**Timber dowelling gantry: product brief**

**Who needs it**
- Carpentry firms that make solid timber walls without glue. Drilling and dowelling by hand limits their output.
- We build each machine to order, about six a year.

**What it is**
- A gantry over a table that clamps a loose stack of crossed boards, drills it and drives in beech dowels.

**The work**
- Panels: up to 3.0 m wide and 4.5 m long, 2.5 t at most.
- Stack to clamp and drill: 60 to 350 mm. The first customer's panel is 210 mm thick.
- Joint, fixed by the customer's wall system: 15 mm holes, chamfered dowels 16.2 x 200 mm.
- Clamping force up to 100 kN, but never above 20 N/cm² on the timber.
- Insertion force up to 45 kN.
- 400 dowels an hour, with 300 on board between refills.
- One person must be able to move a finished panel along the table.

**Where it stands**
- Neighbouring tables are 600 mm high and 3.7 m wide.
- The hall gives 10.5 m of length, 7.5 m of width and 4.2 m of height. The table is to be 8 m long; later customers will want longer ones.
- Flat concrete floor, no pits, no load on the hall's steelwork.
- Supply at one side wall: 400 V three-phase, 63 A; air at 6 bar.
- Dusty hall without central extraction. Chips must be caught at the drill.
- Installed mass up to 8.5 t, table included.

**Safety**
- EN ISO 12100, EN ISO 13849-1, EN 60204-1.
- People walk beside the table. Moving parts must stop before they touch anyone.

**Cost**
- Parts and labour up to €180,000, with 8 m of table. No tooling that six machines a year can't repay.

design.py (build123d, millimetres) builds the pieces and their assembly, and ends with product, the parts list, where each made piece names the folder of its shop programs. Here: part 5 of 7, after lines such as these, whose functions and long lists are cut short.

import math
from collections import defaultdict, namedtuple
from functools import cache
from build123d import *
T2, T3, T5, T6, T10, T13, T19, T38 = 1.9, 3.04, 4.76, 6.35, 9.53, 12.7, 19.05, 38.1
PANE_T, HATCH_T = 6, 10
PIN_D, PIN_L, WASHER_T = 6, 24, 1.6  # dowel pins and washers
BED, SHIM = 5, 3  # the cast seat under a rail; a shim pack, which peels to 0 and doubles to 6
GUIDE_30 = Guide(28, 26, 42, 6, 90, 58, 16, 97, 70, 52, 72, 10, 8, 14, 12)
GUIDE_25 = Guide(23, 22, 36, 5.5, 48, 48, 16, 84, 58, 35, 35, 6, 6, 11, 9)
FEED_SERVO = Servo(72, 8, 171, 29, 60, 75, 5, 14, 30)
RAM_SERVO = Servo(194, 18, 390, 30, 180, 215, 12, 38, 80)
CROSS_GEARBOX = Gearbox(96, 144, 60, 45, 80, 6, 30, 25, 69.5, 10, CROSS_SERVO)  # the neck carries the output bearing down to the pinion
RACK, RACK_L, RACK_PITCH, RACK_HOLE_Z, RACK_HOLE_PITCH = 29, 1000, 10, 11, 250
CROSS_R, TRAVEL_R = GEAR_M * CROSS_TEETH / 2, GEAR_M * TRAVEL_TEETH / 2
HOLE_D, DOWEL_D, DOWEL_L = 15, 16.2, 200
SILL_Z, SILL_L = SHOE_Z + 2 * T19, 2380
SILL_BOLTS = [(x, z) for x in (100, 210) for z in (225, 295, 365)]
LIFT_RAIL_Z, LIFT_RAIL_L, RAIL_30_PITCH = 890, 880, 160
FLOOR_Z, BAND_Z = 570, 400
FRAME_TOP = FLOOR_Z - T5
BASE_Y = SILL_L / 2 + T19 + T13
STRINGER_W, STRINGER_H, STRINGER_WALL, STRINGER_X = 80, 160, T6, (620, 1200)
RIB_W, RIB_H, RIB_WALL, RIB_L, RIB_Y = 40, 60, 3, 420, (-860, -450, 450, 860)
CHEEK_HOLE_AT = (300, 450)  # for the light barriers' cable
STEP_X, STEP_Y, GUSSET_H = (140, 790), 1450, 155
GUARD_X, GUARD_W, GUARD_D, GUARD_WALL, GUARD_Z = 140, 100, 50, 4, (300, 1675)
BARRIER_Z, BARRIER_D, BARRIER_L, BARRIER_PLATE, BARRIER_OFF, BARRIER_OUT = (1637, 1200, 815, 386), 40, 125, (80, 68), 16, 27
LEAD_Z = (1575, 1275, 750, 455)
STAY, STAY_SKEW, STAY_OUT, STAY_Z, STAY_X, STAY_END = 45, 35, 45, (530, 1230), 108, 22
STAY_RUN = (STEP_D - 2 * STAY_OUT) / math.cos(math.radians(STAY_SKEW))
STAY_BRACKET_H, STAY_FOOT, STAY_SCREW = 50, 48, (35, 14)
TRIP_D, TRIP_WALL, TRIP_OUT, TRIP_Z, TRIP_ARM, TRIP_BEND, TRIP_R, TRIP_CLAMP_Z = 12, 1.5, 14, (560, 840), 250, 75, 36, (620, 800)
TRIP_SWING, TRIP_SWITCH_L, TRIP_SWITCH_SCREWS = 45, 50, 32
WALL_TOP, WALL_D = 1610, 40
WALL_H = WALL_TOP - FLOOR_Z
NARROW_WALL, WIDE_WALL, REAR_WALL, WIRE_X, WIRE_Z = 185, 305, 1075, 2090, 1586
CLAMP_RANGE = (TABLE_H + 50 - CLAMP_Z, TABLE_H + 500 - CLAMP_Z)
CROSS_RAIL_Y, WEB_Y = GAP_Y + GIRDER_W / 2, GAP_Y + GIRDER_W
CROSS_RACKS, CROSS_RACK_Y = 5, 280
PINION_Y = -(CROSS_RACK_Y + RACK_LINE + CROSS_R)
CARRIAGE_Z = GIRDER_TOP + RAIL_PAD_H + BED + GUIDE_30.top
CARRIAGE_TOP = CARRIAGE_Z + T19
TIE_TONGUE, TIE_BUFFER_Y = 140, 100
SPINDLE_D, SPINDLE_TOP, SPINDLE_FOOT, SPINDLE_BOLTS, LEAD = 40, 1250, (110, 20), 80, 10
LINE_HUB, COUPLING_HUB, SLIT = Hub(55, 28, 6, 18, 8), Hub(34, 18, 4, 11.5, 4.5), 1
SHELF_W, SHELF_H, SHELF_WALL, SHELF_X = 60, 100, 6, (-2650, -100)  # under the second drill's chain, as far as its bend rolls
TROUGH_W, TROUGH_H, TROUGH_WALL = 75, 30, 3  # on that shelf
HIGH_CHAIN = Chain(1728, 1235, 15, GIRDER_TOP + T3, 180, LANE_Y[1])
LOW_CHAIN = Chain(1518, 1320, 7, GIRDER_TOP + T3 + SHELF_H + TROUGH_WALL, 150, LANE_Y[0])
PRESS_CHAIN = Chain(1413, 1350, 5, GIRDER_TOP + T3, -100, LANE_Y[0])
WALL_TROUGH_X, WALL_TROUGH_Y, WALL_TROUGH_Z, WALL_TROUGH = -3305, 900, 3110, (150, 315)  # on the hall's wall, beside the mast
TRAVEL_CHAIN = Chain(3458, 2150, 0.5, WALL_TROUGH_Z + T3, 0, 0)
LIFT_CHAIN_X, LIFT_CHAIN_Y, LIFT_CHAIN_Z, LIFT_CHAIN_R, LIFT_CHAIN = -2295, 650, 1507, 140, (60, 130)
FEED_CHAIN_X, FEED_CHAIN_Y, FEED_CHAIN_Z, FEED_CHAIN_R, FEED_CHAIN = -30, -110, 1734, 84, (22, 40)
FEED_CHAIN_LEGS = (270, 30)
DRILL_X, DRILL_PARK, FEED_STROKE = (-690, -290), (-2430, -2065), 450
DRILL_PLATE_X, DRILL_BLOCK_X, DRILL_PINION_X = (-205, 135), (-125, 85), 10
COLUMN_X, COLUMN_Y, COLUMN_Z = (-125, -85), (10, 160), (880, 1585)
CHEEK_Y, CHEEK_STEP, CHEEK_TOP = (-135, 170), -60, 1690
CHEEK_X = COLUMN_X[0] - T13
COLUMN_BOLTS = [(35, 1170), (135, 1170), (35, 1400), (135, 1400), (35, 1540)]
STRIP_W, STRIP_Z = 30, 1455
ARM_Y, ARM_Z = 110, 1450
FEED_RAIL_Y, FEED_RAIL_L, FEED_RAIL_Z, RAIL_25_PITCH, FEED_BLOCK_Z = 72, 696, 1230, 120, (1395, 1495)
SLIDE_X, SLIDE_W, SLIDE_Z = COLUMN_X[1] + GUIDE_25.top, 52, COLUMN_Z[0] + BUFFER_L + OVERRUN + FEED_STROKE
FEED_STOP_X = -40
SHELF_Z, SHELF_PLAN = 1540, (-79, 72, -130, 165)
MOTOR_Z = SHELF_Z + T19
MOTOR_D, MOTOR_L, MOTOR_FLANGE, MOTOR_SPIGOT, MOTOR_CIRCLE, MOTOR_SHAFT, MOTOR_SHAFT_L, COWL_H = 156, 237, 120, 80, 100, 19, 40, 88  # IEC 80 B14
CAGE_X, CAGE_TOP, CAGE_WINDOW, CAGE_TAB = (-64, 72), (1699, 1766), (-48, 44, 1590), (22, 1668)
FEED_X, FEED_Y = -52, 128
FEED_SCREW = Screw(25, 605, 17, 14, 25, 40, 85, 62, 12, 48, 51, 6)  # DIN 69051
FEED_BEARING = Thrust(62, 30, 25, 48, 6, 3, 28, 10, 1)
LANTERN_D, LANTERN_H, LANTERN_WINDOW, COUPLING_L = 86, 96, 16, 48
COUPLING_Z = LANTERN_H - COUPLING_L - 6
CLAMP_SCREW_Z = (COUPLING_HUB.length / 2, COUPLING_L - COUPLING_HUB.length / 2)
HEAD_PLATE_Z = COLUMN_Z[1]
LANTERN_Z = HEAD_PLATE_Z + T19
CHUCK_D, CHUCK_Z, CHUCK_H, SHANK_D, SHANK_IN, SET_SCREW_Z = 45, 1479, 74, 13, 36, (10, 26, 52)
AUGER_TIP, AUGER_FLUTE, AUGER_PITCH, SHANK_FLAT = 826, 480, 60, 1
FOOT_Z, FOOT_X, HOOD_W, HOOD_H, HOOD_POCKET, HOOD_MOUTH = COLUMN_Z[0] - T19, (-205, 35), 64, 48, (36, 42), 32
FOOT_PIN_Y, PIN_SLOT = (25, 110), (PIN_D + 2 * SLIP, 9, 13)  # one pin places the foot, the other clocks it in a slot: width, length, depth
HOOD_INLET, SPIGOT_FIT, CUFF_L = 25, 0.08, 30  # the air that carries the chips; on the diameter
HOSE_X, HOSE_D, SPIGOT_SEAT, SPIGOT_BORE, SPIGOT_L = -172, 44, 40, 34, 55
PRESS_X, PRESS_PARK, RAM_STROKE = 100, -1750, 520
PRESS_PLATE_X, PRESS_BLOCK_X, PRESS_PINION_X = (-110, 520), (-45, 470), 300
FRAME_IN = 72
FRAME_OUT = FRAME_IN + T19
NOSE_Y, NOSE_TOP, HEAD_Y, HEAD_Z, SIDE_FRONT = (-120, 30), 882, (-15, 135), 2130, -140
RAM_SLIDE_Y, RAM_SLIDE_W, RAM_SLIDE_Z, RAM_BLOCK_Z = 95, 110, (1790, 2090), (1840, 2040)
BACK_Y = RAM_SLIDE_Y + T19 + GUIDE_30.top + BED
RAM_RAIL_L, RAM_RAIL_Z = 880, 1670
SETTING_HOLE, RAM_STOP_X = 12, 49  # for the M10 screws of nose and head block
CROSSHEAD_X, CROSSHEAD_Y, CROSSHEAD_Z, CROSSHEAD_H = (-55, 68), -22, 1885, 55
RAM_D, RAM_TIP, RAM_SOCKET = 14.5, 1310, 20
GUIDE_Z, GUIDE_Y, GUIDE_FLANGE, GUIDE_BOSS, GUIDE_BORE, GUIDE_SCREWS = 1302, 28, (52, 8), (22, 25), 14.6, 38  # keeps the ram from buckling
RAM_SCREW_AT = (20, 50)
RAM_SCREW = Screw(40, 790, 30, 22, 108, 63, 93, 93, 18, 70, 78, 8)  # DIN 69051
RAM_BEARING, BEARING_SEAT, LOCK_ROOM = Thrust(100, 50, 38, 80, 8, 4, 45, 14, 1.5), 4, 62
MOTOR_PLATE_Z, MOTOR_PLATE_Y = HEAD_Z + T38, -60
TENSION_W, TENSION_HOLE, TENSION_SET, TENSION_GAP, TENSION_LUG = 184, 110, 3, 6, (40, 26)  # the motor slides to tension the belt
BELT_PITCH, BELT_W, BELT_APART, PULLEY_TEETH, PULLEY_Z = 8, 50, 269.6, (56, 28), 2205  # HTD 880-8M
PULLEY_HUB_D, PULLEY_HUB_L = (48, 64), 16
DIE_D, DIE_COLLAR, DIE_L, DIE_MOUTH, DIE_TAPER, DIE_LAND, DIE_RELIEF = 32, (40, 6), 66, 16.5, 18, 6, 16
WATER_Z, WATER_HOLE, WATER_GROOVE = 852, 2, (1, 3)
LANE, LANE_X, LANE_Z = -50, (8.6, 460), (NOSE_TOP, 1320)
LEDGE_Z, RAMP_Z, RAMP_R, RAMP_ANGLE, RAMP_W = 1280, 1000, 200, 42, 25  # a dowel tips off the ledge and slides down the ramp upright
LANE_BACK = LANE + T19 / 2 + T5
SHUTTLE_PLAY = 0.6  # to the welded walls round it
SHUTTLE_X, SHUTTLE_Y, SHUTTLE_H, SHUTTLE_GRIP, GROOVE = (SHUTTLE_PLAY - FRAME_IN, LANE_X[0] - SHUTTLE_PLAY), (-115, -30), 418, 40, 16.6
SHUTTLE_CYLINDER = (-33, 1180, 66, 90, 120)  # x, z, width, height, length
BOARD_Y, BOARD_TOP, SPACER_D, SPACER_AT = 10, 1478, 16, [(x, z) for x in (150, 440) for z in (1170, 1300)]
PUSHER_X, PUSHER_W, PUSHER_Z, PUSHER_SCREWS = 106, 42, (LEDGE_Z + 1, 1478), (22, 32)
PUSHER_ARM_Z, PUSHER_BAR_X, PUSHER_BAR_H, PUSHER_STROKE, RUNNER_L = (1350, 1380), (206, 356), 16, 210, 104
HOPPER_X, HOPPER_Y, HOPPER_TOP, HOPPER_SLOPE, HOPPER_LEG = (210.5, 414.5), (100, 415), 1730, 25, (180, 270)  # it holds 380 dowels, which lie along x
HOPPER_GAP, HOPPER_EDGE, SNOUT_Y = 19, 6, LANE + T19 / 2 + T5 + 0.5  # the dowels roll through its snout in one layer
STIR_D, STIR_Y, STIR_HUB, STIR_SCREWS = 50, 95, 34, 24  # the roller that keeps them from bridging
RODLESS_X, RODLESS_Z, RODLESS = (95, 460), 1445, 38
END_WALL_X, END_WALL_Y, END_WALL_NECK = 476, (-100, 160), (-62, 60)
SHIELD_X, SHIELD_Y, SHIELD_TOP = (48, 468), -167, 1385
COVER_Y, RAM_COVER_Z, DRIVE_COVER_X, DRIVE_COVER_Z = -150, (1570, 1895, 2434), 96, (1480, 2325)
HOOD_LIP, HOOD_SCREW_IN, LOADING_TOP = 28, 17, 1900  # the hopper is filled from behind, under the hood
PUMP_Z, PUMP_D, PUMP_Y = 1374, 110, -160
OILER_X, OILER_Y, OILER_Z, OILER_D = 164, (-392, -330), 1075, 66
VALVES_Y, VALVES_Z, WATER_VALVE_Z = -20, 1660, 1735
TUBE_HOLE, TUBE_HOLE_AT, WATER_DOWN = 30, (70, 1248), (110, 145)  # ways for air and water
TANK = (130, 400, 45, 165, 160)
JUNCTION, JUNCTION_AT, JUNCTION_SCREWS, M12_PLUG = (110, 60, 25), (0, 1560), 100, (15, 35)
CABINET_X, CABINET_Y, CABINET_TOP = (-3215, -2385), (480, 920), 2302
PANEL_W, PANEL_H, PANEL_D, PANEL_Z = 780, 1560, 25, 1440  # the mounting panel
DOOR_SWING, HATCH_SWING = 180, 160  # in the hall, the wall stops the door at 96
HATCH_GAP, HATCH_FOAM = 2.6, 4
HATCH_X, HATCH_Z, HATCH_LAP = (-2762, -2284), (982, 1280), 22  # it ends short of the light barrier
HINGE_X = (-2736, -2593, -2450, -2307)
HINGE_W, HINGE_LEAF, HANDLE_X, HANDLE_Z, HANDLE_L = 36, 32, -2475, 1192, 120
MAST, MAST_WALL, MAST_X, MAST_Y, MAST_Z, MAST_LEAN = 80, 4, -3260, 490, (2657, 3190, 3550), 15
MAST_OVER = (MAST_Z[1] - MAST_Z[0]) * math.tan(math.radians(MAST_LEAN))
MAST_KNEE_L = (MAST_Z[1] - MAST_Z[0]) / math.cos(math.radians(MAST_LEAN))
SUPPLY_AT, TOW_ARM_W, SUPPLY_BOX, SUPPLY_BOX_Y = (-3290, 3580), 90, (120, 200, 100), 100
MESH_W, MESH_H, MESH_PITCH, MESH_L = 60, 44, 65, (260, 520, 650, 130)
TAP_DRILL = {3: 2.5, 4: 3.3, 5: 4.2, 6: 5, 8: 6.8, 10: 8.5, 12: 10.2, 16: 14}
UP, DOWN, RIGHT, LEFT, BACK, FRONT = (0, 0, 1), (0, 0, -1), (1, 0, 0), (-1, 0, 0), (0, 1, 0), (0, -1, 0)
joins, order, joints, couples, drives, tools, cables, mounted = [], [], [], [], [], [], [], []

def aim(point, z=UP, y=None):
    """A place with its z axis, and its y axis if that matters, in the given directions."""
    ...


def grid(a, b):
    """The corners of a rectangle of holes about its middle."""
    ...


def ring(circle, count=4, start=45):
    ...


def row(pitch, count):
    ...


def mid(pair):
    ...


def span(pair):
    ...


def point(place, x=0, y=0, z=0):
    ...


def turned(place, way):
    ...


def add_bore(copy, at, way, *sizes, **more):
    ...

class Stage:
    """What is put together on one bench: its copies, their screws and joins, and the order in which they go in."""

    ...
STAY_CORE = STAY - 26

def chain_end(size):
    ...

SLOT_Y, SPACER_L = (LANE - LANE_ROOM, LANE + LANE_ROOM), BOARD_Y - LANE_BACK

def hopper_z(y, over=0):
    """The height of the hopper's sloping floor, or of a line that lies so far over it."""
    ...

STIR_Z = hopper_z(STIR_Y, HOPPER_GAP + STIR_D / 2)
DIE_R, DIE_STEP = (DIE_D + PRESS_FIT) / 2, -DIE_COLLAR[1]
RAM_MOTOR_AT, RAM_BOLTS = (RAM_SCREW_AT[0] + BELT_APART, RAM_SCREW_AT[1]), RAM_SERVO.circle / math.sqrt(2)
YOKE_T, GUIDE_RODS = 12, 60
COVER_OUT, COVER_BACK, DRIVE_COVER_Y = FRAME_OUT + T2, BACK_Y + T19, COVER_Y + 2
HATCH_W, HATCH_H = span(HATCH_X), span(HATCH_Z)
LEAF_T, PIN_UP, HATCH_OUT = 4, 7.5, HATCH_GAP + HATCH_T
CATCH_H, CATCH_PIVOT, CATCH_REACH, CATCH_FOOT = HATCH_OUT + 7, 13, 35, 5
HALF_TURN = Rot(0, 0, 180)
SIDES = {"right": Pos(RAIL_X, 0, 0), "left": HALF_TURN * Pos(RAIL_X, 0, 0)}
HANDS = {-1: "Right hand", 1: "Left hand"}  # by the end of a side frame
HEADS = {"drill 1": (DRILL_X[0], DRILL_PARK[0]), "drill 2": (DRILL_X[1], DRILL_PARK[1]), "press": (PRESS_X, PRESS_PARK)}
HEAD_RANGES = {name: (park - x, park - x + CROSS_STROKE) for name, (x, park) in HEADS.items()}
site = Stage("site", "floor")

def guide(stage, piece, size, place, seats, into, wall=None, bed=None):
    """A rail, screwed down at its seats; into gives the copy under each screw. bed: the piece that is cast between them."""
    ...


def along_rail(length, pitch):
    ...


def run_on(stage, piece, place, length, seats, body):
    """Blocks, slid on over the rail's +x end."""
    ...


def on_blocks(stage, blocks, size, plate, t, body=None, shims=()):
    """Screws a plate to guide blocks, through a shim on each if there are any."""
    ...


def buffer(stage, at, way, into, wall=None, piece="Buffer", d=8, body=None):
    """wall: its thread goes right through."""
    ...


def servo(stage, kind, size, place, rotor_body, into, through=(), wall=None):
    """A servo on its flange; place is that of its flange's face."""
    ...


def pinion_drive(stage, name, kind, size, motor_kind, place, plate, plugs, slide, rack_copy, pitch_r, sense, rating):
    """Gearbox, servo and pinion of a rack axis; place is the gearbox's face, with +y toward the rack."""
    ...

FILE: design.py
def guard_post(side, end, band, cheek):
    """The post with its light barriers, stay and trip rod; end is -1 or 1 along the side frame."""
    out, face = (0, end, 0), end * (STEP_Y + GUARD_D)
    bench = site.beside(f"{side} guard post {end}")
    post = bench.put(f"{HANDS[end]} guard post", Pos(GUARD_X, end * (STEP_Y + GUARD_D / 2), GUARD_Z[0]) * Rot(0, 0, 90 + 90 * end))
    site.take(bench, out, 50)
    site.screws(6, [(GUARD_X + 28, end * (STEP_Y - T5), mid((BAND_Z, FRAME_TOP)) + z) for z in row(36, 4)], out, [(band, T5)], post, GUARD_WALL)
    site.bush(cheek, (CHEEK_HOLE_AT[0], end * BASE_Y, CHEEK_HOLE_AT[1]), out)
    for z in LEAD_Z:
        site.bush(post, (GUARD_X, face, z), out)
    site.put("Guard plug", Pos(GUARD_X, end * (STEP_Y + GUARD_D / 2), GUARD_Z[1]), UP, 30, press=post)
    for k, z in enumerate(BARRIER_Z):
        place = aim((GUARD_X, face, z), out, DOWN if (end > 0) == (k < 2) else UP)
        head = site.put("Light barrier", place, out, 50)
        site.screws(5, [point(place, u, v, 3) for u, v in ((-28, -26), (28, 26))], (0, -end, 0), [(head, 3)], post, GUARD_WALL, "ISO7380")
    skew = math.radians(STAY_SKEW)
    pivots = [Vector(STAY_X - STAY_RUN * math.sin(skew), end * (BASE_Y + STAY_OUT), STAY_Z[0]), Vector(STAY_X, end * (STEP_Y - STAY_OUT), STAY_Z[1])]
    seats = [aim((pivots[0].X, end * BASE_Y, STAY_Z[0]), (0, 0, -end), out), aim((STAY_X, end * STEP_Y, STAY_Z[1]), (0, 0, -end), (0, -end, 0))]
    across = [turned(seat, (math.cos(skew), math.sin(skew), 0)) for seat in seats]
    bench = site.beside(f"{side} stay {end}")
    stay = bench.put("Stay", aim((pivots[0] + pivots[1]) / 2, (pivots[1] - pivots[0]).normalized(), across[0]))
    brackets = [bench.put("Stay bracket", seat, -way, 60) for seat, way in zip(seats, across)]
    for pivot, way, bracket in zip(pivots, across, brackets):
        bench.screws(8, [pivot - way * (STAY / 2 + T3)], way, [(bracket, T3), (None, (STAY - STAY_CORE) / 2)], stay, STAY_CORE, length=35)
    site.take(bench, UP, 100)
    for seat, bracket, onto, wall in zip(seats, brackets, (cheek, post), (T13, GUARD_WALL)):
        site.screws(5, [point(seat, STAY_SCREW[0], T3, z) for z in (-STAY_SCREW[1], STAY_SCREW[1])], turned(seat, FRONT), [(bracket, T3)], onto, wall, "ISO7380", singly=True)
    x, y = GUARD_X - GUARD_W / 2, end * (STEP_Y + GUARD_D / 2)
    name = f"{side} {HANDS[end].lower()} trip rod"
    bench, (low, high) = site.beside(name), TRIP_CLAMP_Z
    rod = bench.put("Trip rod", Pos(x - TRIP_OUT, y + 16, TRIP_Z[0]) * HALF_TURN, body=name)
    clamp = bench.put("Rod clamp", aim((x, y + 18, low), LEFT, FRONT), UP, 300)
    switch, shaft = bench.unit(aim((x, y + 18, high), LEFT, FRONT), {"Trip switch": None, "Trip shaft": name})
    joins.append([shaft, rod, "clamp"])
    site.take(bench, [(-10, 0, 0), (0, 0, 150)])
    for holder, heights in ((clamp, [low]), (switch, [high + z for z in row(TRIP_SWITCH_SCREWS, 2)])):
        site.screws(6, [(x - 2 * TRIP_OUT, y, z) for z in heights], RIGHT, [(holder, 2 * TRIP_OUT)], post, GUARD_WALL)
    site.joint(name, "hinge", "travel", (x - TRIP_OUT, y + 16, high), UP, (-TRIP_SWING, TRIP_SWING), holds_by=[switch, shaft])


def build_platform(side, frame):
    """Returns its floor, and its welding bench for what stands on that floor."""
    site.frame = SIDES[side]
    bench = site.beside(f"{side} platform")
    stringers = [bench.put("Stringer", Pos(STRINGER_X[1], 0, FRAME_TOP - STRINGER_H / 2))]
    cheeks = [bench.put("Base cheek", Pos(0, end * (BASE_Y - T13 / 2), FRAME_TOP), (0, end, 0), 50, weld=stringers[0]) for end in (-1, 1)]
    stringers.append(bench.put("Stringer", Pos(STRINGER_X[0], 0, FRAME_TOP - STRINGER_H / 2), weld=cheeks))
    ribs = [bench.put("Floor rib", Pos(STRINGER_X[0] - STRINGER_W / 2 - RIB_L / 2, y, FRAME_TOP - RIB_H / 2), weld=stringers[1]) for y in RIB_Y]
    floor = bench.put(f"{side.capitalize()} floor", Pos(0, 0, FRAME_TOP), weld=stringers + cheeks + ribs)
    bands = []
    for end, cheek in zip((-1, 1), cheeks):
        turn = Rot(0, 0, 90 + 90 * end)
        bands.append(bench.put(f"{HANDS[end]} step band", Pos(mid(STEP_X), end * STEP_Y, BAND_Z) * turn, (0, end, 0), 50, weld=cheek))
        bench.put("Step gusset", Pos(STEP_X[0] + 12, end * (STEP_Y - T5 / 2 - 1.5), BAND_Z), DOWN, 50, weld=bands[-1])
        bench.put("Step tread", Pos(mid(STEP_X), end * STEP_Y, FRAME_TOP) * turn, UP, 50, weld=bands[-1])
    site.take(bench, RIGHT, 900)
    for end, plate, cheek, band in zip((-1, 1), frame.ends, cheeks, bands):
        site.screws(12, [(x, end * SILL_L / 2, z) for x, z in SILL_BOLTS], (0, end, 0), [(plate, T19)], cheek, T13)
        guard_post(side, end, band, cheek)
    site.frame = Pos()
    bench.frame = Pos()
    return floor, bench


def set_on_bridge(bench, name, pinion_x, plate, plugs):
    """Gives a head its drive and lowers it on its blocks."""
    x = HEADS[name][0]
    aside = {other: reach[HEADS[other][0] > x] for other, reach in HEAD_RANGES.items() if other != name}
    rack_copy = bridge.racks[int((x + pinion_x) / RACK_L + CROSS_RACKS / 2)]
    place = aim((pinion_x, PINION_Y, CARRIAGE_TOP), DOWN, BACK)
    motor = pinion_drive(bench, name, "Cross", CROSS_GEARBOX, "Cross", place, plate, plugs, name, rack_copy, CROSS_R, -1, {"rated": 1250, "peak": 3700, "speed": 1000})
    site.frame = bench.frame
    site.take(bench, travel=1200)
    on_blocks(site, bridge.blocks[name], GUIDE_30, plate, T19, name)
    site.joint(name, "slide", "clamp", (0, CROSS_RAIL_Y, CARRIAGE_Z), RIGHT, HEAD_RANGES[name], after=aside)
    return motor


def hang_chain(name, size, place, body, arm, t, bed, wall, way=UP, on="clamp", lining=()):
    """A lying chain between its bed and a head's arm; place is its moving end, on: the body of its bed."""
    run, arch = site.unit(place, {f"{name} chain run": on, f"{name} chain arch": body}, way, 900)
    y = 23 if size is PRESS_CHAIN else 0  # clear of the flange under the tray
    site.screws(6, [point(place, chain_end(size) + x, -y, size.bed - size.z + 6) for x in (20, 45)], DOWN, [(run, 6), *lining], bed, wall, "ISO7380", body=on)
    site.screws(5, [point(place, t, 0, z) for z in (-44, 44)], turned(place, LEFT), [(arm, t)], arch, body=body)


def screw_drive(name, slide, on, at, screw, nut):
    site.joint(name, "hinge", on, at, UP)
    couples.append({"follows": name, "drive": slide, "ratio": 360 / LEAD, "between": [screw, nut], "unit": True})


def chain_start(size, x):
    return Pos(x, size.lane, size.z)


Drill = namedtuple("Drill", "name chain arm cross_motor feed_motor chain_start")

def build_drill(k):
    name = f"drill {k + 1}"
    feed, spindle, screw_body = f"{name} feed", f"{name} spindle", f"{name} screw"
    bench, chain, word = Stage(name, name, Pos(DRILL_X[k], 0, 0)), (HIGH_CHAIN, LOW_CHAIN)[k], ("High", "Low")[k]
    plate = bench.put("Drill carriage", Pos(0, 0, CARRIAGE_Z))
    bench.put("Pinion guard", Pos(DRILL_PINION_X, PINION_Y, CARRIAGE_Z), DOWN, 50, weld=plate)
    cheek = bench.put("Column cheek", Pos(CHEEK_X, 0, CARRIAGE_TOP), weld=plate)
    bench.put("Chain guide", Pos(CHEEK_X, CHEEK_Y[0], STRIP_Z), FRONT, 50, weld=cheek)
    arm = bench.put(f"{word} arm", Pos(CHEEK_X - T10, 0, ARM_Z), LEFT, 50, weld=cheek)
    for y in (-TIE_BUFFER_Y, TIE_BUFFER_Y):  # toward the next head
        buffer(bench, (DRILL_PLATE_X[1], y, CARRIAGE_Z + T19 / 2), RIGHT, plate, piece=("Buffer", "Damper")[k])

    slide = bench.beside("slide", feed)
    shelf = slide.put("Motor shelf", Pos(0, 0, SHELF_Z))
    back = slide.put("Feed slide", Pos(SLIDE_X, FEED_RAIL_Y, SLIDE_Z), DOWN, 50, weld=shelf)
    slide.put("Shelf gusset", Pos(SLIDE_X + T13, FEED_RAIL_Y, SHELF_Z), RIGHT, 150, weld=[shelf, back])
    cage = slide.put("Motor cage", Pos(0, SHELF_PLAN[2], SHELF_Z), FRONT, 50, weld=shelf)
    distributor = slide.put("Grease distributor", Pos(0, SHELF_PLAN[2] - T6, CAGE_TAB[1] + 6), FRONT, 50)
    slide.screws(4, [(x, SHELF_PLAN[2] - T6 - 3, CAGE_TAB[1] + 16) for x in (CAGE_X[0] + 8, CAGE_TAB[0] + 13)], BACK, [(distributor, 3)], cage, T6)
    motor, _, rotor = slide.unit(aim((0, 0, MOTOR_Z), DOWN, FRONT), {"Spindle motor": None, "Spindle cowl": None, "Spindle rotor": spindle})
    slide.screws(6, [(x, y, SHELF_Z) for x, y in ring(MOTOR_CIRCLE)], UP, [(shelf, T19)], motor)
    chuck = slide.put("Chuck", Pos(0, 0, CHUCK_Z), DOWN, 60, spindle)
    for out in (FRONT, RIGHT):
        slide.set_screw(chuck, (0, 0, CHUCK_Z + SET_SCREW_Z[2]), out, MOTOR_SHAFT, CHUCK_D, spindle)

    column = bench.put("Column", Pos(mid(COLUMN_X), mid(COLUMN_Y), COLUMN_Z[0]), travel=800)
    bench.screws(8, [(CHEEK_X, y, z) for y, z in COLUMN_BOLTS], RIGHT, [(cheek, T13)], column, length=25)
    place = aim((COLUMN_X[1], FEED_RAIL_Y, FEED_RAIL_Z), RIGHT, FRONT)
    guide(bench, "Feed rail", GUIDE_25, place, along_rail(FEED_RAIL_L, RAIL_25_PITCH), lambda spot: column)
    blocks = run_on(bench, "Feed block", place, FEED_RAIL_L, [z - FEED_RAIL_Z for z in FEED_BLOCK_Z], feed)
    bench.take(slide, RIGHT, 300)
    on_blocks(bench, blocks, GUIDE_25, back, T13, feed)
    screw, nut = bench.step([bench.copy("Feed screw", Pos(FEED_X, FEED_Y, LANTERN_Z), screw_body), bench.copy("Feed nut", Pos(FEED_X, FEED_Y, MOTOR_Z) * Rot(0, 0, 90), feed)], UP, 800)
    bench.screws(6, [(FEED_X + x, FEED_Y + y, MOTOR_Z + FEED_SCREW.flange_t) for x, y in ring(FEED_SCREW.circle)], DOWN, [(nut, FEED_SCREW.flange_t)], shelf, T19, length=25, body=feed)
    head = bench.beside("bearing head")
    lid = head.put("Screw plate", Pos(FEED_X, FEED_Y, HEAD_PLATE_Z))
    outer, inner = head.unit(Pos(FEED_X, FEED_Y, LANTERN_Z), {"Feed bearing outer": None, "Feed bearing inner": screw_body})
    head.screws(6, [(FEED_X + x, FEED_Y + y, LANTERN_Z + FEED_BEARING.h) for x, y in ring(FEED_BEARING.circle, FEED_BEARING.bolts, 0)], DOWN, [(outer, FEED_BEARING.h)], lid, T19, length=40)
    lantern = head.put("Lantern", Pos(FEED_X, FEED_Y, LANTERN_Z))
    head.screws(5, [(FEED_X + x, FEED_Y + y, HEAD_PLATE_Z) for x, y in ring(FEED_SERVO.circle)], UP, [(lid, T19)], lantern, length=30)
    bench.take(head, UP, 300)
    bench.screws(8, [(mid(COLUMN_X), FEED_Y + y, LANTERN_Z) for y in (-32, 22)], DOWN, [(lid, T19)], column, length=35)
    bench.put("Feed lock nut", Pos(FEED_X, FEED_Y, LANTERN_Z + FEED_BEARING.h), UP, 100, screw_body)
    hubs = bench.beside("coupling", screw_body)
    coupling = hubs.put("Coupling", Pos(FEED_X, FEED_Y, LANTERN_Z + COUPLING_Z), clamp=screw)
    hubs.clamp_screws(coupling, COUPLING_HUB, CLAMP_SCREW_Z, screw_body)
    bench.take(hubs, UP, 100)
    for z in CLAMP_SCREW_Z:  # for the key
        bench.hole(lantern, (FEED_X + LANTERN_D / 2, FEED_Y, LANTERN_Z + COUPLING_Z + z), LEFT, LANTERN_WINDOW, (LANTERN_D - FEED_SERVO.spigot) / 2 + 3)
    feed_motor, feed_rotor = servo(bench, "Feed", FEED_SERVO, aim((FEED_X, FEED_Y, LANTERN_Z + LANTERN_H), DOWN, LEFT), screw_body, lantern)
    joins.append([feed_rotor, coupling, "clamp"])

    shoe = bench.beside("foot")
    foot = shoe.put("Drill foot", Pos(0, 0, FOOT_Z))
    shoe.put("Auger bush", Pos(0, 0, COLUMN_Z[0]), UP, 50, press=foot)
    spigot = shoe.put("Hose spigot", Pos(HOSE_X, 0, COLUMN_Z[0]), UP, 50, press=foot)
    hood = shoe.put("Chip hood", Pos(0, 0, FOOT_Z), DOWN, 50)
    shoe.screws(5, [(x, y, COLUMN_Z[0]) for x in (-140, -30) for y in row(HOOD_W - 14, 2)], DOWN, [(foot, T19)], hood, length=30)
    shoe.hole(hood, (FOOT_X[1], 0, FOOT_Z - HOOD_POCKET[1] / 2), LEFT, HOOD_INLET, HOOD_INLET)
    shoe.put("Hose cuff", Pos(HOSE_X, 0, FOOT_Z + SPIGOT_L - CUFF_L), UP, 50, clamp=spigot)
    buffer(shoe, (FEED_STOP_X, FEED_RAIL_Y, COLUMN_Z[0]), UP, foot, T19)
    bench.pin((mid(COLUMN_X), FOOT_PIN_Y[0], COLUMN_Z[0]), DOWN, column, foot, T19)
    bench.pin((mid(COLUMN_X), FOOT_PIN_Y[1], COLUMN_Z[0]), DOWN, column)  # for the foot's slot
    bench.take(shoe, DOWN, 200)
    bench.screws(8, [(mid(COLUMN_X), y, FOOT_Z) for y in (55, 135)], UP, [(foot, T19)], column, length=35)
    auger = bench.put("Auger", Pos(0, 0, AUGER_TIP), DOWN, 750, spindle)
    for z in SET_SCREW_Z[:2]:
        bench.set_screw(chuck, (0, 0, CHUCK_Z + z), FRONT, SHANK_D - 2 * SHANK_FLAT, CHUCK_D, spindle)
    place = Pos(FEED_CHAIN_X, FEED_CHAIN_Y, FEED_CHAIN_Z)
    run, arch = bench.unit(place, {"Feed chain run": None, "Feed chain arch": feed}, UP, 400)
    bench.screws(4, [(COLUMN_X[0] + 3, FEED_CHAIN_Y + y, FEED_CHAIN_Z - FEED_CHAIN_LEGS[0] - 18) for y in (-9, 9)], LEFT, [(run, 3)], cheek, T13, "ISO7380")
    bench.screws(4, [(FEED_CHAIN_X + FEED_CHAIN_R, SHELF_PLAN[2] - T6, FEED_CHAIN_Z - FEED_CHAIN_LEGS[1] - z) for z in (10, 22)], BACK, [(cage, T6)], arch, 5, "ISO7380", body=feed)

    cross_motor = set_on_bridge(bench, name, DRILL_PINION_X, plate, LEFT)
    site.joint(feed, "slide", name, (SLIDE_X, FEED_RAIL_Y, SHELF_Z), UP, (-FEED_STROKE, 0), after={"clamp": CLAMP_RANGE[1]})
    site.joint(spindle, "hinge", feed, (0, 0, MOTOR_Z), DOWN)
    screw_drive(screw_body, feed, name, (FEED_X, FEED_Y, LANTERN_Z), screw, nut)
    drives.append({"joint": feed, "by": [feed_motor, feed_rotor], "rated": 1350, "peak": 4000, "speed": 500, "brake": True})
    drives.append({"joint": spindle, "by": [motor, rotor], "rated": 7.4, "peak": 15, "speed": 17100})
    tools.append({"on": auger, "at": [DRILL_X[k], 0, AUGER_TIP], "payload_kg": 1})
    return Drill(name, chain, arm, cross_motor, feed_motor, chain_start(chain, DRILL_X[k] + CHEEK_X - T10))


def hang_drill_chains():
    site.frame = Pos()
    high, low = drills
    hang_chain("Low", low.chain, low.chain_start, low.name, low.arm, T10, bridge.shelf, SHELF_WALL, [(0, 0, TROUGH_H + 5), (0, 170, 0), (0, 0, 900)], lining=[(bridge.trough, TROUGH_WALL)])
    hang_chain("High", high.chain, high.chain_start, high.name, high.arm, T10, bridge.trays[0], T3, [(0, 0, 500), (0, 130, 0), (0, 0, 600)])


PRESS_CHAIN_PLACE = chain_start(PRESS_CHAIN, PRESS_X + END_WALL_X) * HALF_TURN


def fit_hopper(bench, carriage):
    """It rides behind the press, and its snout reaches through the magazine board to the lane."""
    hopper, (left, right), slope = bench.beside("hopper"), HOPPER_X, math.radians(HOPPER_SLOPE)
    foot = hopper.put("Hopper foot", Pos(0, 0, CARRIAGE_TOP))
    sides = [hopper.put("Hopper side", Pos(left - T5, 0, CARRIAGE_TOP + T10), weld=foot)]
    roof = Pos(left, SNOUT_Y + 2, hopper_z(SNOUT_Y + 2, HOPPER_GAP)) * Rot(HOPPER_SLOPE, 0, 0)
    walls = [hopper.put(piece, place, RIGHT, 50, weld=sides[0]) for piece, place in (("Hopper floor", Pos(left, 0, LEDGE_Z)), ("Hopper roof", roof), ("Hopper front", Pos(left, HOPPER_Y[0], HOPPER_TOP)))]
    sides.append(hopper.put("Hopper side", Pos(right, 0, CARRIAGE_TOP + T10), RIGHT, 50, weld=[foot, *walls]))
    motor, roller = hopper.unit(aim((left, STIR_Y, STIR_Z), RIGHT), {"Stirrer motor": None, "Stirrer roller": "stirrer"}, [(0, 35, 0), (0, 0, 400)])
    for side, x, way in zip(sides, (left - T5, right + T5), (RIGHT, LEFT)):
        hopper.screws(5, [(x, STIR_Y + v, STIR_Z) for v in row(STIR_SCREWS, 2)], way, [(side, T5)], motor)
    hopper.hole(sides[1], (right + T5, STIR_Y, STIR_Z), LEFT, 8, T5)  # for its lead
    bench.take(hopper, [(0, 80, 80 * math.tan(slope)), (0, 500, 0)])
    bench.screws(8, [(mid(HOPPER_X) + u, mid(HOPPER_LEG) + v, CARRIAGE_Z) for u, v in grid(120, 60)], UP, [(carriage, T19)], foot, T10)
    bench.joint("stirrer", "hinge", "press", (left, STIR_Y, STIR_Z), RIGHT)
    drives.append({"joint": "stirrer", "by": [motor, roller], "rated": 2, "peak": 4, "speed": 360})


def build_press():
    bench, (sx, sy) = Stage("press", "press", Pos(PRESS_X, 0, 0)), RAM_SCREW_AT
    plate = bench.put("Press carriage", Pos(0, 0, CARRIAGE_Z))
    bench.put("Pinion guard", Pos(PRESS_PINION_X, PINION_Y, CARRIAGE_Z), DOWN, 50, weld=plate)
    sides = [bench.put(piece, Pos(x, 0, CARRIAGE_TOP), weld=plate) for piece, x in (("Left side", -FRAME_OUT), ("Right side", FRAME_IN))]
    back = bench.put("Frame back", Pos(0, BACK_Y, CARRIAGE_TOP), BACK, 50, weld=[plate, *sides])
    shelf = bench.put("Guide shelf", Pos(0, 0, GUIDE_Z), FRONT, 200, weld=sides)
    board = bench.put("Magazine board", Pos(0, BOARD_Y, CARRIAGE_TOP), weld=[plate, sides[1]])
    wall = bench.put("End wall", Pos(END_WALL_X - T13, 0, CARRIAGE_TOP), RIGHT, 50, weld=[plate, board])
    bench.put("Magazine shield", Pos(0, SHIELD_Y, CARRIAGE_TOP), weld=plate)

    bush, top = bench.put("Ram guide", Pos(0, 0, GUIDE_Z + T13), UP, 50), GUIDE_Z + T13 + GUIDE_FLANGE[1]
    spots = [(x, 0, top) for x in row(GUIDE_SCREWS, 2)]
    for spot in spots:
        bench.hole(bush, spot, DOWN, 8, GUIDE_FLANGE[1])
    bench.screws(6, bench.washers(spots, UP), DOWN, [(None, WASHER_T + GUIDE_FLANGE[1])], shelf, T13)
    place = aim((0, BACK_Y - BED, RAM_RAIL_Z), FRONT, LEFT)
    guide(bench, "Ram rail", GUIDE_30, place, along_rail(RAM_RAIL_L, RAIL_30_PITCH), lambda spot: back, T19, "Ram bed")
    for x in (-RAM_STOP_X, RAM_STOP_X):
        buffer(bench, (x, 0, GUIDE_Z + T13), UP, shelf, T13, "Damper")
    blocks = run_on(bench, "Guide block", place, RAM_RAIL_L, [z - RAM_RAIL_Z for z in RAM_BLOCK_Z], "ram")
    slide = bench.beside("slide", "ram")
    slab = slide.put("Ram slide", Pos(0, RAM_SLIDE_Y, RAM_SLIDE_Z[0]))
    crosshead = slide.put("Crosshead", Pos(0, 0, CROSSHEAD_Z), FRONT, 50, weld=slab)
    bench.take(slide, FRONT, 400)
    on_blocks(bench, blocks, GUIDE_30, slab, T19, "ram")
    ram = bench.put("Ram", Pos(0, 0, RAM_TIP), DOWN, 1100, "ram")
    bench.screws(6, [(0, 0, CROSSHEAD_Z + CROSSHEAD_H)], DOWN, [(crosshead, CROSSHEAD_H - RAM_SOCKET)], ram, body="ram")
    ring_z, top = HEAD_Z + BEARING_SEAT - RAM_BEARING.h, CROSSHEAD_Z + CROSSHEAD_H
    screw, nut = bench.step([bench.copy("Ram screw", Pos(sx, sy, ring_z), "ram screw"), bench.copy("Ram nut", Pos(sx, sy, top), "ram")], UP, 900)
    bench.screws(8, [(sx + x, sy + y, top + RAM_SCREW.flange_t) for x, y in ring(RAM_SCREW.circle)], DOWN, [(nut, RAM_SCREW.flange_t)], crosshead, body="ram")
    head = bench.beside("bearing head")
    lid = head.put("Head block", Pos(0, 0, HEAD_Z))
    outer, inner = head.unit(Pos(sx, sy, ring_z), {"Ram bearing outer": None, "Ram bearing inner": "ram screw"}, DOWN, 60)
    head.screws(8, [(sx + x, sy + y, ring_z) for x, y in ring(RAM_BEARING.circle, RAM_BEARING.bolts)], UP, [(outer, RAM_BEARING.h)], lid)
    bench.take(head, UP, 300)
    bench.put("Ram lock nut", Pos(sx, sy, ring_z + RAM_BEARING.h), UP, 200, "ram screw")
    deck, top, lug_x = bench.beside("motor deck"), MOTOR_PLATE_Z + T19, RAM_MOTOR_AT[0] + TENSION_W / 2 + TENSION_GAP
    deck_plate = deck.put("Motor plate", Pos(0, 0, MOTOR_PLATE_Z))
    lug = deck.put("Tension lug", Pos(lug_x, sy, top), UP, 50, weld=deck_plate)
    bench.take(deck, UP, 300)
    for x, side in zip((-1, 1), sides):  # tightened with the nut run up, which centres the bearing on the screw
        spots = [Vector(x * (FRAME_IN + T19 / 2), mid(HEAD_Y) + y, MOTOR_PLATE_Z) for y in row(55, 3)]
        for spot in spots:
            bench.hole(lid, spot, DOWN, SETTING_HOLE, T38)
        bench.screws(10, [spot + (0, 0, T19) for spot in spots], DOWN, [(deck_plate, T19), (None, T38)], side, length=80)
    bench.screws(6, [(END_WALL_X - T13 / 2, y, MOTOR_PLATE_Z + T19) for y in (-35, 35)], DOWN, [(deck_plate, T19)], wall)
    tension = bench.put("Tension plate", Pos(*RAM_MOTOR_AT, top), UP, 50)
    bench.screws(8, [(lug_x + T13, sy, top + T19 / 2)], LEFT, [(lug, T13), (None, TENSION_GAP)], tension, length=35)  # draws the belt tight
    motor, rotor = servo(bench, "Ram", RAM_SERVO, aim((*RAM_MOTOR_AT, MOTOR_PLATE_Z), UP, FRONT), "ram rotor", tension, [(None, T19)], T19)
    big = bench.put("Screw pulley", Pos(sx, sy, PULLEY_Z), UP, 100, "ram screw")
    bench.set_screw(big, (sx, sy, PULLEY_Z - PULLEY_HUB_L / 2), FRONT, RAM_SCREW.end, PULLEY_HUB_D[0], "ram screw")
    loop = bench.beside("belt")
    small = loop.put("Motor pulley", aim((*RAM_MOTOR_AT, PULLEY_Z), UP, FRONT), body="ram rotor")
    belt = loop.put("Belt", Pos(sx, sy, PULLEY_Z + 3), [(BELT_APART / 2, 0, 0), (0, 0, 100)])
    bench.take(loop, UP, 100)
    bench.set_screw(small, (*RAM_MOTOR_AT, PULLEY_Z - PULLEY_HUB_L / 2), BACK, RAM_SERVO.shaft, PULLEY_HUB_D[1], "ram rotor")

    magazine = bench.beside("magazine")
    floor = magazine.put("Lane floor", Pos(0, LANE - T19 / 2, LANE_Z[0]))
    magazine.put("Lane front", Pos(0, LANE - T19 / 2 - T5, LANE_Z[0]), FRONT, 50, weld=floor)
    lane = magazine.put("Lane back", Pos(0, LANE_BACK - T5, LANE_Z[0]), BACK, 50, weld=floor)
    magazine.put("Chamber wall", Pos(LANE_X[0], LANE_BACK, NOSE_TOP), BACK, 50, weld=lane)
    pusher = magazine.put("Pusher", Pos(PUSHER_X, LANE, PUSHER_Z[0]), UP, 450, "pusher")
    bench.take(magazine, DOWN, 650)
    for x, z in SPACER_AT:
        spacer = bench.put("Spacer", aim((x, LANE_BACK, z), BACK), UP, 400)
        bench.screws(5, [(x, BOARD_Y + T10, z)], FRONT, [(board, T10), (spacer, SPACER_L)], lane, T5, length=60)
    cx, cz, cw, ch, _ = SHUTTLE_CYLINDER
    cylinder, rods = bench.step([bench.copy("Shuttle cylinder", Pos(cx, BACK_Y, cz)), bench.copy("Shuttle rods", Pos(cx, SHUTTLE_Y[1], cz), "shuttle")], FRONT, 400)
    bench.screws(6, [(cx + x, BACK_Y + T19, cz + z) for x, z in grid(cw - 20, ch - 24)], FRONT, [(back, T19)], cylinder, kind="ISO10642")
    shuttle = bench.put("Shuttle", Pos(0, LANE, NOSE_TOP + SHUTTLE_PLAY), DOWN, 500, "shuttle")
    spots = [Vector(cx - 18, SHUTTLE_Y[1] - SHUTTLE_GRIP, cz + z) for z in (-30, 30)]
    for spot in spots:
        add_bore(shuttle, point(bench.frame, spot.X, SHUTTLE_Y[0], spot.Z), BACK, 13, span(SHUTTLE_Y) - SHUTTLE_GRIP, flat=True)
    bench.screws(6, bench.washers(spots, FRONT, "shuttle"), BACK, [(None, WASHER_T), (shuttle, SHUTTLE_GRIP)], rods, YOKE_T, body="shuttle", then=[(0, -60, 0)])
    tip = bench.beside("nose")
    nose = tip.put("Nose", Pos(0, 0, NOSE_TOP))
    die = tip.put("Die", Pos(0, 0, NOSE_TOP), UP, 100, press=nose)
    tip.hole(die, (0, DIE_R, WATER_Z), FRONT, WATER_HOLE, DIE_R - HOLE_D / 2 + 1)
    tip.put("Water fitting", aim((0, NOSE_Y[1], WATER_Z), BACK), BACK, 20)
    add_bore(nose, point(tip.frame, 0, NOSE_Y[1], WATER_Z), Vector(FRONT), TAP_DRILL[5], NOSE_Y[1] - DIE_D / 2 + 1, 5, NOSE_Y[1] - DIE_D / 2 + 1)
    bench.take(tip, DOWN, 100)
    for x, side in zip((-1, 1), sides):  # tightened with the die centred on the lowered ram
        spots = [(x * (FRAME_IN + T19 / 2), y, NOSE_TOP - T38) for y in (-94, 0)]
        for spot in spots:
            bench.hole(nose, spot, UP, SETTING_HOLE, T38)
        bench.screws(10, spots, UP, [(None, T38)], side, length=55)
    for x, side in zip((-1, 1), sides):  # the sides are then reamed through the nose
        bench.pin((x * (FRAME_IN + T19 / 2), NOSE_Y[1] - 12, NOSE_TOP), DOWN, side, nose, T38)
    rodless, runner = bench.step([bench.copy("Pusher cylinder", Pos(0, BOARD_Y, RODLESS_Z)), bench.copy("Pusher carriage", Pos(PUSHER_X + 2, BOARD_Y, RODLESS_Z), "pusher")], [(0, 0, 70), (0, -300, 0)])
    bench.screws(6, [(mid(RODLESS_X) + x, BOARD_Y + T10, RODLESS_Z) for x in row(span(RODLESS_X) - 50, 2)], FRONT, [(board, T10)], rodless)
    bench.screws(6, [(PUSHER_X + PUSHER_W / 2 + x, LANE - T13 / 2, RODLESS_Z + z) for x, z in grid(*PUSHER_SCREWS)], BACK, [(pusher, T13)], runner, length=20, body="pusher")

    tank = bench.put("Water tank", Pos(mid(TANK[:2]), mid(TANK[2:4]), CARRIAGE_TOP), BACK, 300)
    bench.screws(6, [(x, mid(TANK[2:4]), CARRIAGE_TOP + 6) for x in (TANK[0] - 14, TANK[1] + 14)], DOWN, [(tank, 6)], plate, T19)
    bench.hole(plate, (*WATER_DOWN, CARRIAGE_TOP), DOWN, 8, T19)
    bench.hole(sides[1], (FRAME_OUT, *TUBE_HOLE_AT), LEFT, TUBE_HOLE, T19)
    oiler = bench.put("Rack oiler", Pos(OILER_X, 0, CARRIAGE_TOP), UP, 100)
    bench.screws(5, [(OILER_X + x, 25 - WEB_Y, CARRIAGE_TOP + 4) for x in (-11, 11)], DOWN, [(oiler, 4)], plate)
    pump = bench.put("Spray pump", Pos(END_WALL_X, PUMP_Y, PUMP_Z), RIGHT, 50)
    bench.screws(6, [(END_WALL_X + 10, PUMP_Y + 121 + y, PUMP_Z + z) for y, z in grid(80, 120)], LEFT, [(pump, 10)], wall, T13)
    place = aim((END_WALL_X - T13, VALVES_Y, VALVES_Z), LEFT, UP)
    valves = bench.put("Valve terminal", place, LEFT, 60)
    bench.screws(5, [point(place, x, 0, 16) for x in (-45, 45)], RIGHT, [(valves, 16)], wall, T13, singly=True)
    place = aim((END_WALL_X - T13, VALVES_Y, WATER_VALVE_Z), LEFT, UP)
    tap = bench.put("Water valve", place, LEFT, 20)
    bench.screws(4, [point(place, x, 0, 4) for x in (-23, 23)], RIGHT, [(tap, 4)], wall, T13, singly=True)
    place = aim((END_WALL_X - T13, *JUNCTION_AT), LEFT, UP)
    box = bench.put("Junction box", place, LEFT, 40)
    bench.screws(4, [point(place, x, 0, JUNCTION[2]) for x in row(JUNCTION_SCREWS, 2)], RIGHT, [(box, JUNCTION[2])], wall, T13, singly=True)
    fit_hopper(bench, plate)

    cross_motor = set_on_bridge(bench, "press", PRESS_PINION_X, plate, RIGHT)
    hang_chain("Press", PRESS_CHAIN, site.frame.inverse() * PRESS_CHAIN_PLACE, "press", wall, T13, bridge.trays[1], T3)
    site.body = "press"
    lower = site.put("Lower ram cover", Pos(0, 0, RAM_COVER_Z[0]), FRONT, 350)
    hoods = site.beside("ram cover")
    upper = hoods.put("Upper ram cover", Pos(0, 0, RAM_COVER_Z[1]))
    hoods.put("Ram hood", Pos(0, 0, RAM_COVER_Z[2]), weld=upper)
    site.take(hoods)
    for cover, heights in ((lower, (RAM_COVER_Z[0] + 15, RAM_COVER_Z[1] - 16)), (upper, (RAM_COVER_Z[1] + 13, HEAD_Z - 20))):
        for x, side in zip((-1, 1), sides):
            site.screws(5, [(x * COVER_OUT, SIDE_FRONT + 18, z) for z in heights], (-x, 0, 0), [(cover, T2)], side, kind="ISO7380")
    hoods = site.beside("drive cover")
    hood = hoods.put("Drive hood", Pos(0, 0, DRIVE_COVER_Z[1]))
    cover = hoods.put("Drive cover", Pos(0, 0, DRIVE_COVER_Z[0]), FRONT, 400)
    hoods.screws(4, [(x, DRIVE_COVER_Y, DRIVE_COVER_Z[1] - HOOD_SCREW_IN) for x in (DRIVE_COVER_X + HOOD_SCREW_IN, END_WALL_X - HOOD_SCREW_IN)], BACK, [(cover, T2)], hood, T2, "ISO7380")
    site.take(hoods, UP, 900)
    site.screws(6, [(END_WALL_X + T2, mid((END_WALL_Y[0], END_WALL_NECK[0])), z) for z in (DRIVE_COVER_Z[0] + 20, RAM_COVER_Z[1] + 10, DRIVE_COVER_Z[1] - 22)], LEFT, [(cover, T2)], wall, T13, "ISO7380")
    site.screws(5, [(x, COVER_BACK + T2, MOTOR_PLATE_Z + T19 / 2) for x in (DRIVE_COVER_X + 30, END_WALL_X - 30)], FRONT, [(hood, T2)], deck_plate, kind="ISO7380")
    site.body = "travel"

    site.joint("ram", "slide", "press", (0, BACK_Y, CROSSHEAD_Z), UP, (-RAM_STROKE, 0))
    screw_drive("ram screw", "ram", "press", (sx, sy, ring_z), screw, nut)
    site.joint("ram rotor", "hinge", "press", (*RAM_MOTOR_AT, PULLEY_Z), UP)
    site.joint("shuttle", "slide", "press", (cx, 0, cz), BACK, (0, -LANE))
    site.joint("pusher", "slide", "press", (PUSHER_X, LANE, RODLESS_Z), RIGHT, (0, PUSHER_STROKE))
    couples.append({"follows": "ram rotor", "drive": "ram screw", "between": [small, big], "belt": belt})
    drives.append({"joint": "ram", "by": [motor, rotor], "rated": 27000, "peak": 45000, "speed": 250, "brake": True})
    drives.append({"joint": "shuttle", "by": [cylinder, rods], "rated": 200, "peak": 225, "speed": 300})
    drives.append({"joint": "pusher", "by": [rodless, runner], "rated": 40, "peak": 50, "speed": 300})
    tools.append({"on": ram, "at": [PRESS_X, 0, RAM_TIP], "payload_kg": 0.1})
    site.frame = Pos()
    return cross_motor, motor


def from_below(floor, copy, spots, d=5, wall=T3):
    """Screws up through a platform's floor."""
    site.screws(d, [(x, y, FRAME_TOP) for x, y in spots], UP, [(floor, T5)], copy, wall)


def brace(platform, floor, wall, x, y, way):
    """A gusset from a wall, along y one way or the other."""
    platform.put("Wall gusset", Pos(x, y, FLOOR_Z) * Rot(0, 0, 90 - 90 * way), UP, WALL_H, weld=[wall, floor])


def stand_wall(platform, floor, piece, x0, w, y, braced, h=WALL_H, out=FRONT):
    """A guard wall welded on the floor with its face at y, looking out; braced: its edges (-1, 1) that have a gusset."""
    wall = platform.put(piece, aim((x0 + w / 2, y, FLOOR_Z + h / 2), -Vector(out), UP), weld=floor)
    for edge in braced:
        brace(platform, floor, wall, x0 + w / 2 + edge * (w - T3) / 2, y - out[1] * WALL_D, -out[1])
    return wall


def wire_switch(wall, x, y, out):
    switch = site.put("Wire switch", aim((x, y, WIRE_Z), out, UP), out, 30)
    site.screws(4, [(x + u, y - out[1] * T3, WIRE_Z) for u in (-12, 12)], out, [(wall, T3)], switch, kind="ISO7380")
    site.hole(wall, (x, y, WIRE_Z), -Vector(out), 8, T3)


def hinges(stage, body, spots, axis, swing, crank, onto, leaf_on, leaf_wall, **more):
    """A door or hatch on torque hinges at the places given."""
    kind = body.split()[-1].capitalize()
    for place in spots:
        out = turned(place, UP)
        base, leaf = stage.unit(place, {f"{kind} hinge base": None, f"{kind} hinge leaf": body}, out, 30)
        stage.screws(5, [point(place, x, 12 - HINGE_LEAF, crank + LEAF_T) for x in (-9, 9)], -out, [(base, crank + LEAF_T)], onto, T3, "ISO7380")
        stage.screws(5, [point(place, x, HINGE_LEAF - 12, crank + LEAF_T) for x in (-9, 9)], -out, [(leaf, LEAF_T)], leaf_on, leaf_wall, "ISO7380", 16, body=body)
    stage.joint(body, "hinge", "travel", point(place, 0, 0, crank + PIN_UP), axis, (0, swing), holds_by=[base, leaf], **more)


def fit_hatch(bench, front, body, place):
    """A pane on its seal, hinged along the -y edge of its place. The fan's 5 kPa put 80 N on each of its latches."""
    out, flap, along = turned(place, UP), bench.beside(body, body), [x - mid(HATCH_X) for x in HINGE_X]
    seat = aim(place.position, out, UP) * Pos(HATCH_LAP - HATCH_W / 2, 0, -T3)  # on the left, clear of the rake
    switch = bench.put("Hatch switch", seat, [turned(seat, move) for move in ((0, 0, -20), (100, 0, 0), (0, 0, 100))])
    bench.screws(4, [point(seat, -HATCH_LAP - 8, v, T3) for v in row(16, 2)], -out, [(front, T3)], switch, kind="ISO7380")
    bench.put("Hatch seal", place, out, 20, glue=front)
    hatch, grip = flap.put("Hatch", place * Pos(0, 0, HATCH_GAP)), place * Pos(HANDLE_X - mid(HATCH_X), HANDLE_Z - mid(HATCH_Z), HATCH_OUT)
    handle = flap.put("Handle", grip, out, 30)
    flap.screws(6, [point(grip, u, 0, -HATCH_T) for u in row(HANDLE_L, 2)], out, [(hatch, HATCH_T)], handle, kind="ISO7380")
    bench.take(flap, out, 60)
    latches = {f"{body} latch {k + 1}": place * Pos(u, HATCH_H / 2 + CATCH_PIVOT, 0) for k, u in enumerate(along)}
    hinges(bench, body, [place * Pos(u, -HATCH_H / 2 - 6, 0) for u in along], turned(place, RIGHT), HATCH_SWING, HATCH_OUT, front, hatch, HATCH_T, after=dict.fromkeys(latches, 90))
    for name, seat in latches.items():
        catch, button = bench.unit(seat, {"Catch body": None, "Catch striker": name}, out, 30)
        bench.screws(4, [point(seat, v, 0, CATCH_FOOT) for v in row(26, 2)], -out, [(catch, CATCH_FOOT)], front, T3, "ISO7380")
        bench.joint(name, "hinge", "travel", seat.position, out, (0, 90), holds_by=[catch, button])


def stop_station(stage, at, out, wall):
    """A stop button on a sheet wall, screwed from behind."""
    place = aim(at, out, UP)
    box, _ = stage.unit(place, {"Stop box": None, "Stop button": None}, out, 50)
    stage.screws(4, [point(place, u, 0, -T3) for u in (-22, 22)], out, [(wall, T3)], box)
    stage.hole(wall, at, -Vector(out), 12, T3)


def earth_stud(stage, place, onto, wall):
    out = turned(place, UP)
    stage.screws(5, [point(place, 0, 0, 2)], -out, [(stage.put("Earth lug", place, out, 20), 2)], onto, wall)


PANEL = aim((mid(CABINET_X), CABINET_Y[0] + T3 + PANEL_D, PANEL_Z), BACK, UP)
LIFT_CHAIN_PLACE = aim((LIFT_CHAIN_X, LIFT_CHAIN_Y, LIFT_CHAIN_Z), UP, RIGHT)
SUPPLY = aim((SUPPLY_AT[0], MAST_Y + MAST / 2 + T5, SUPPLY_AT[1]), BACK, UP)
TRAVEL_CHAIN_PLACE = Pos(WALL_TROUGH_X, MAST_Y + MAST / 2, TRAVEL_CHAIN.z) * Rot(0, 0, -90)
MESH_TRAYS = [
    ("Head mesh tray", MESH_L[3], aim((MAST_X + MAST_OVER + MAST / 2, MAST_Y, MAST_Z[1] + 12 + MESH_L[3] / 2), RIGHT, FRONT)),
    ("Knee mesh tray", MESH_L[1], Pos(MAST_X, MAST_Y, MAST_Z[0]) * Rot(0, MAST_LEAN, 0) * aim((MAST / 2, 0, MAST_KNEE_L / 2), RIGHT, FRONT)),
    ("Short mesh tray", MESH_L[0], aim((MAST_X + MAST / 2, MAST_Y, MAST_Z[0] - 30 - MESH_L[0] / 2), RIGHT, FRONT)),
    ("Long mesh tray", MESH_L[2], aim((mid(CABINET_X) - 20, CABINET_Y[0], CABINET_TOP - 40), FRONT, UP)),
]
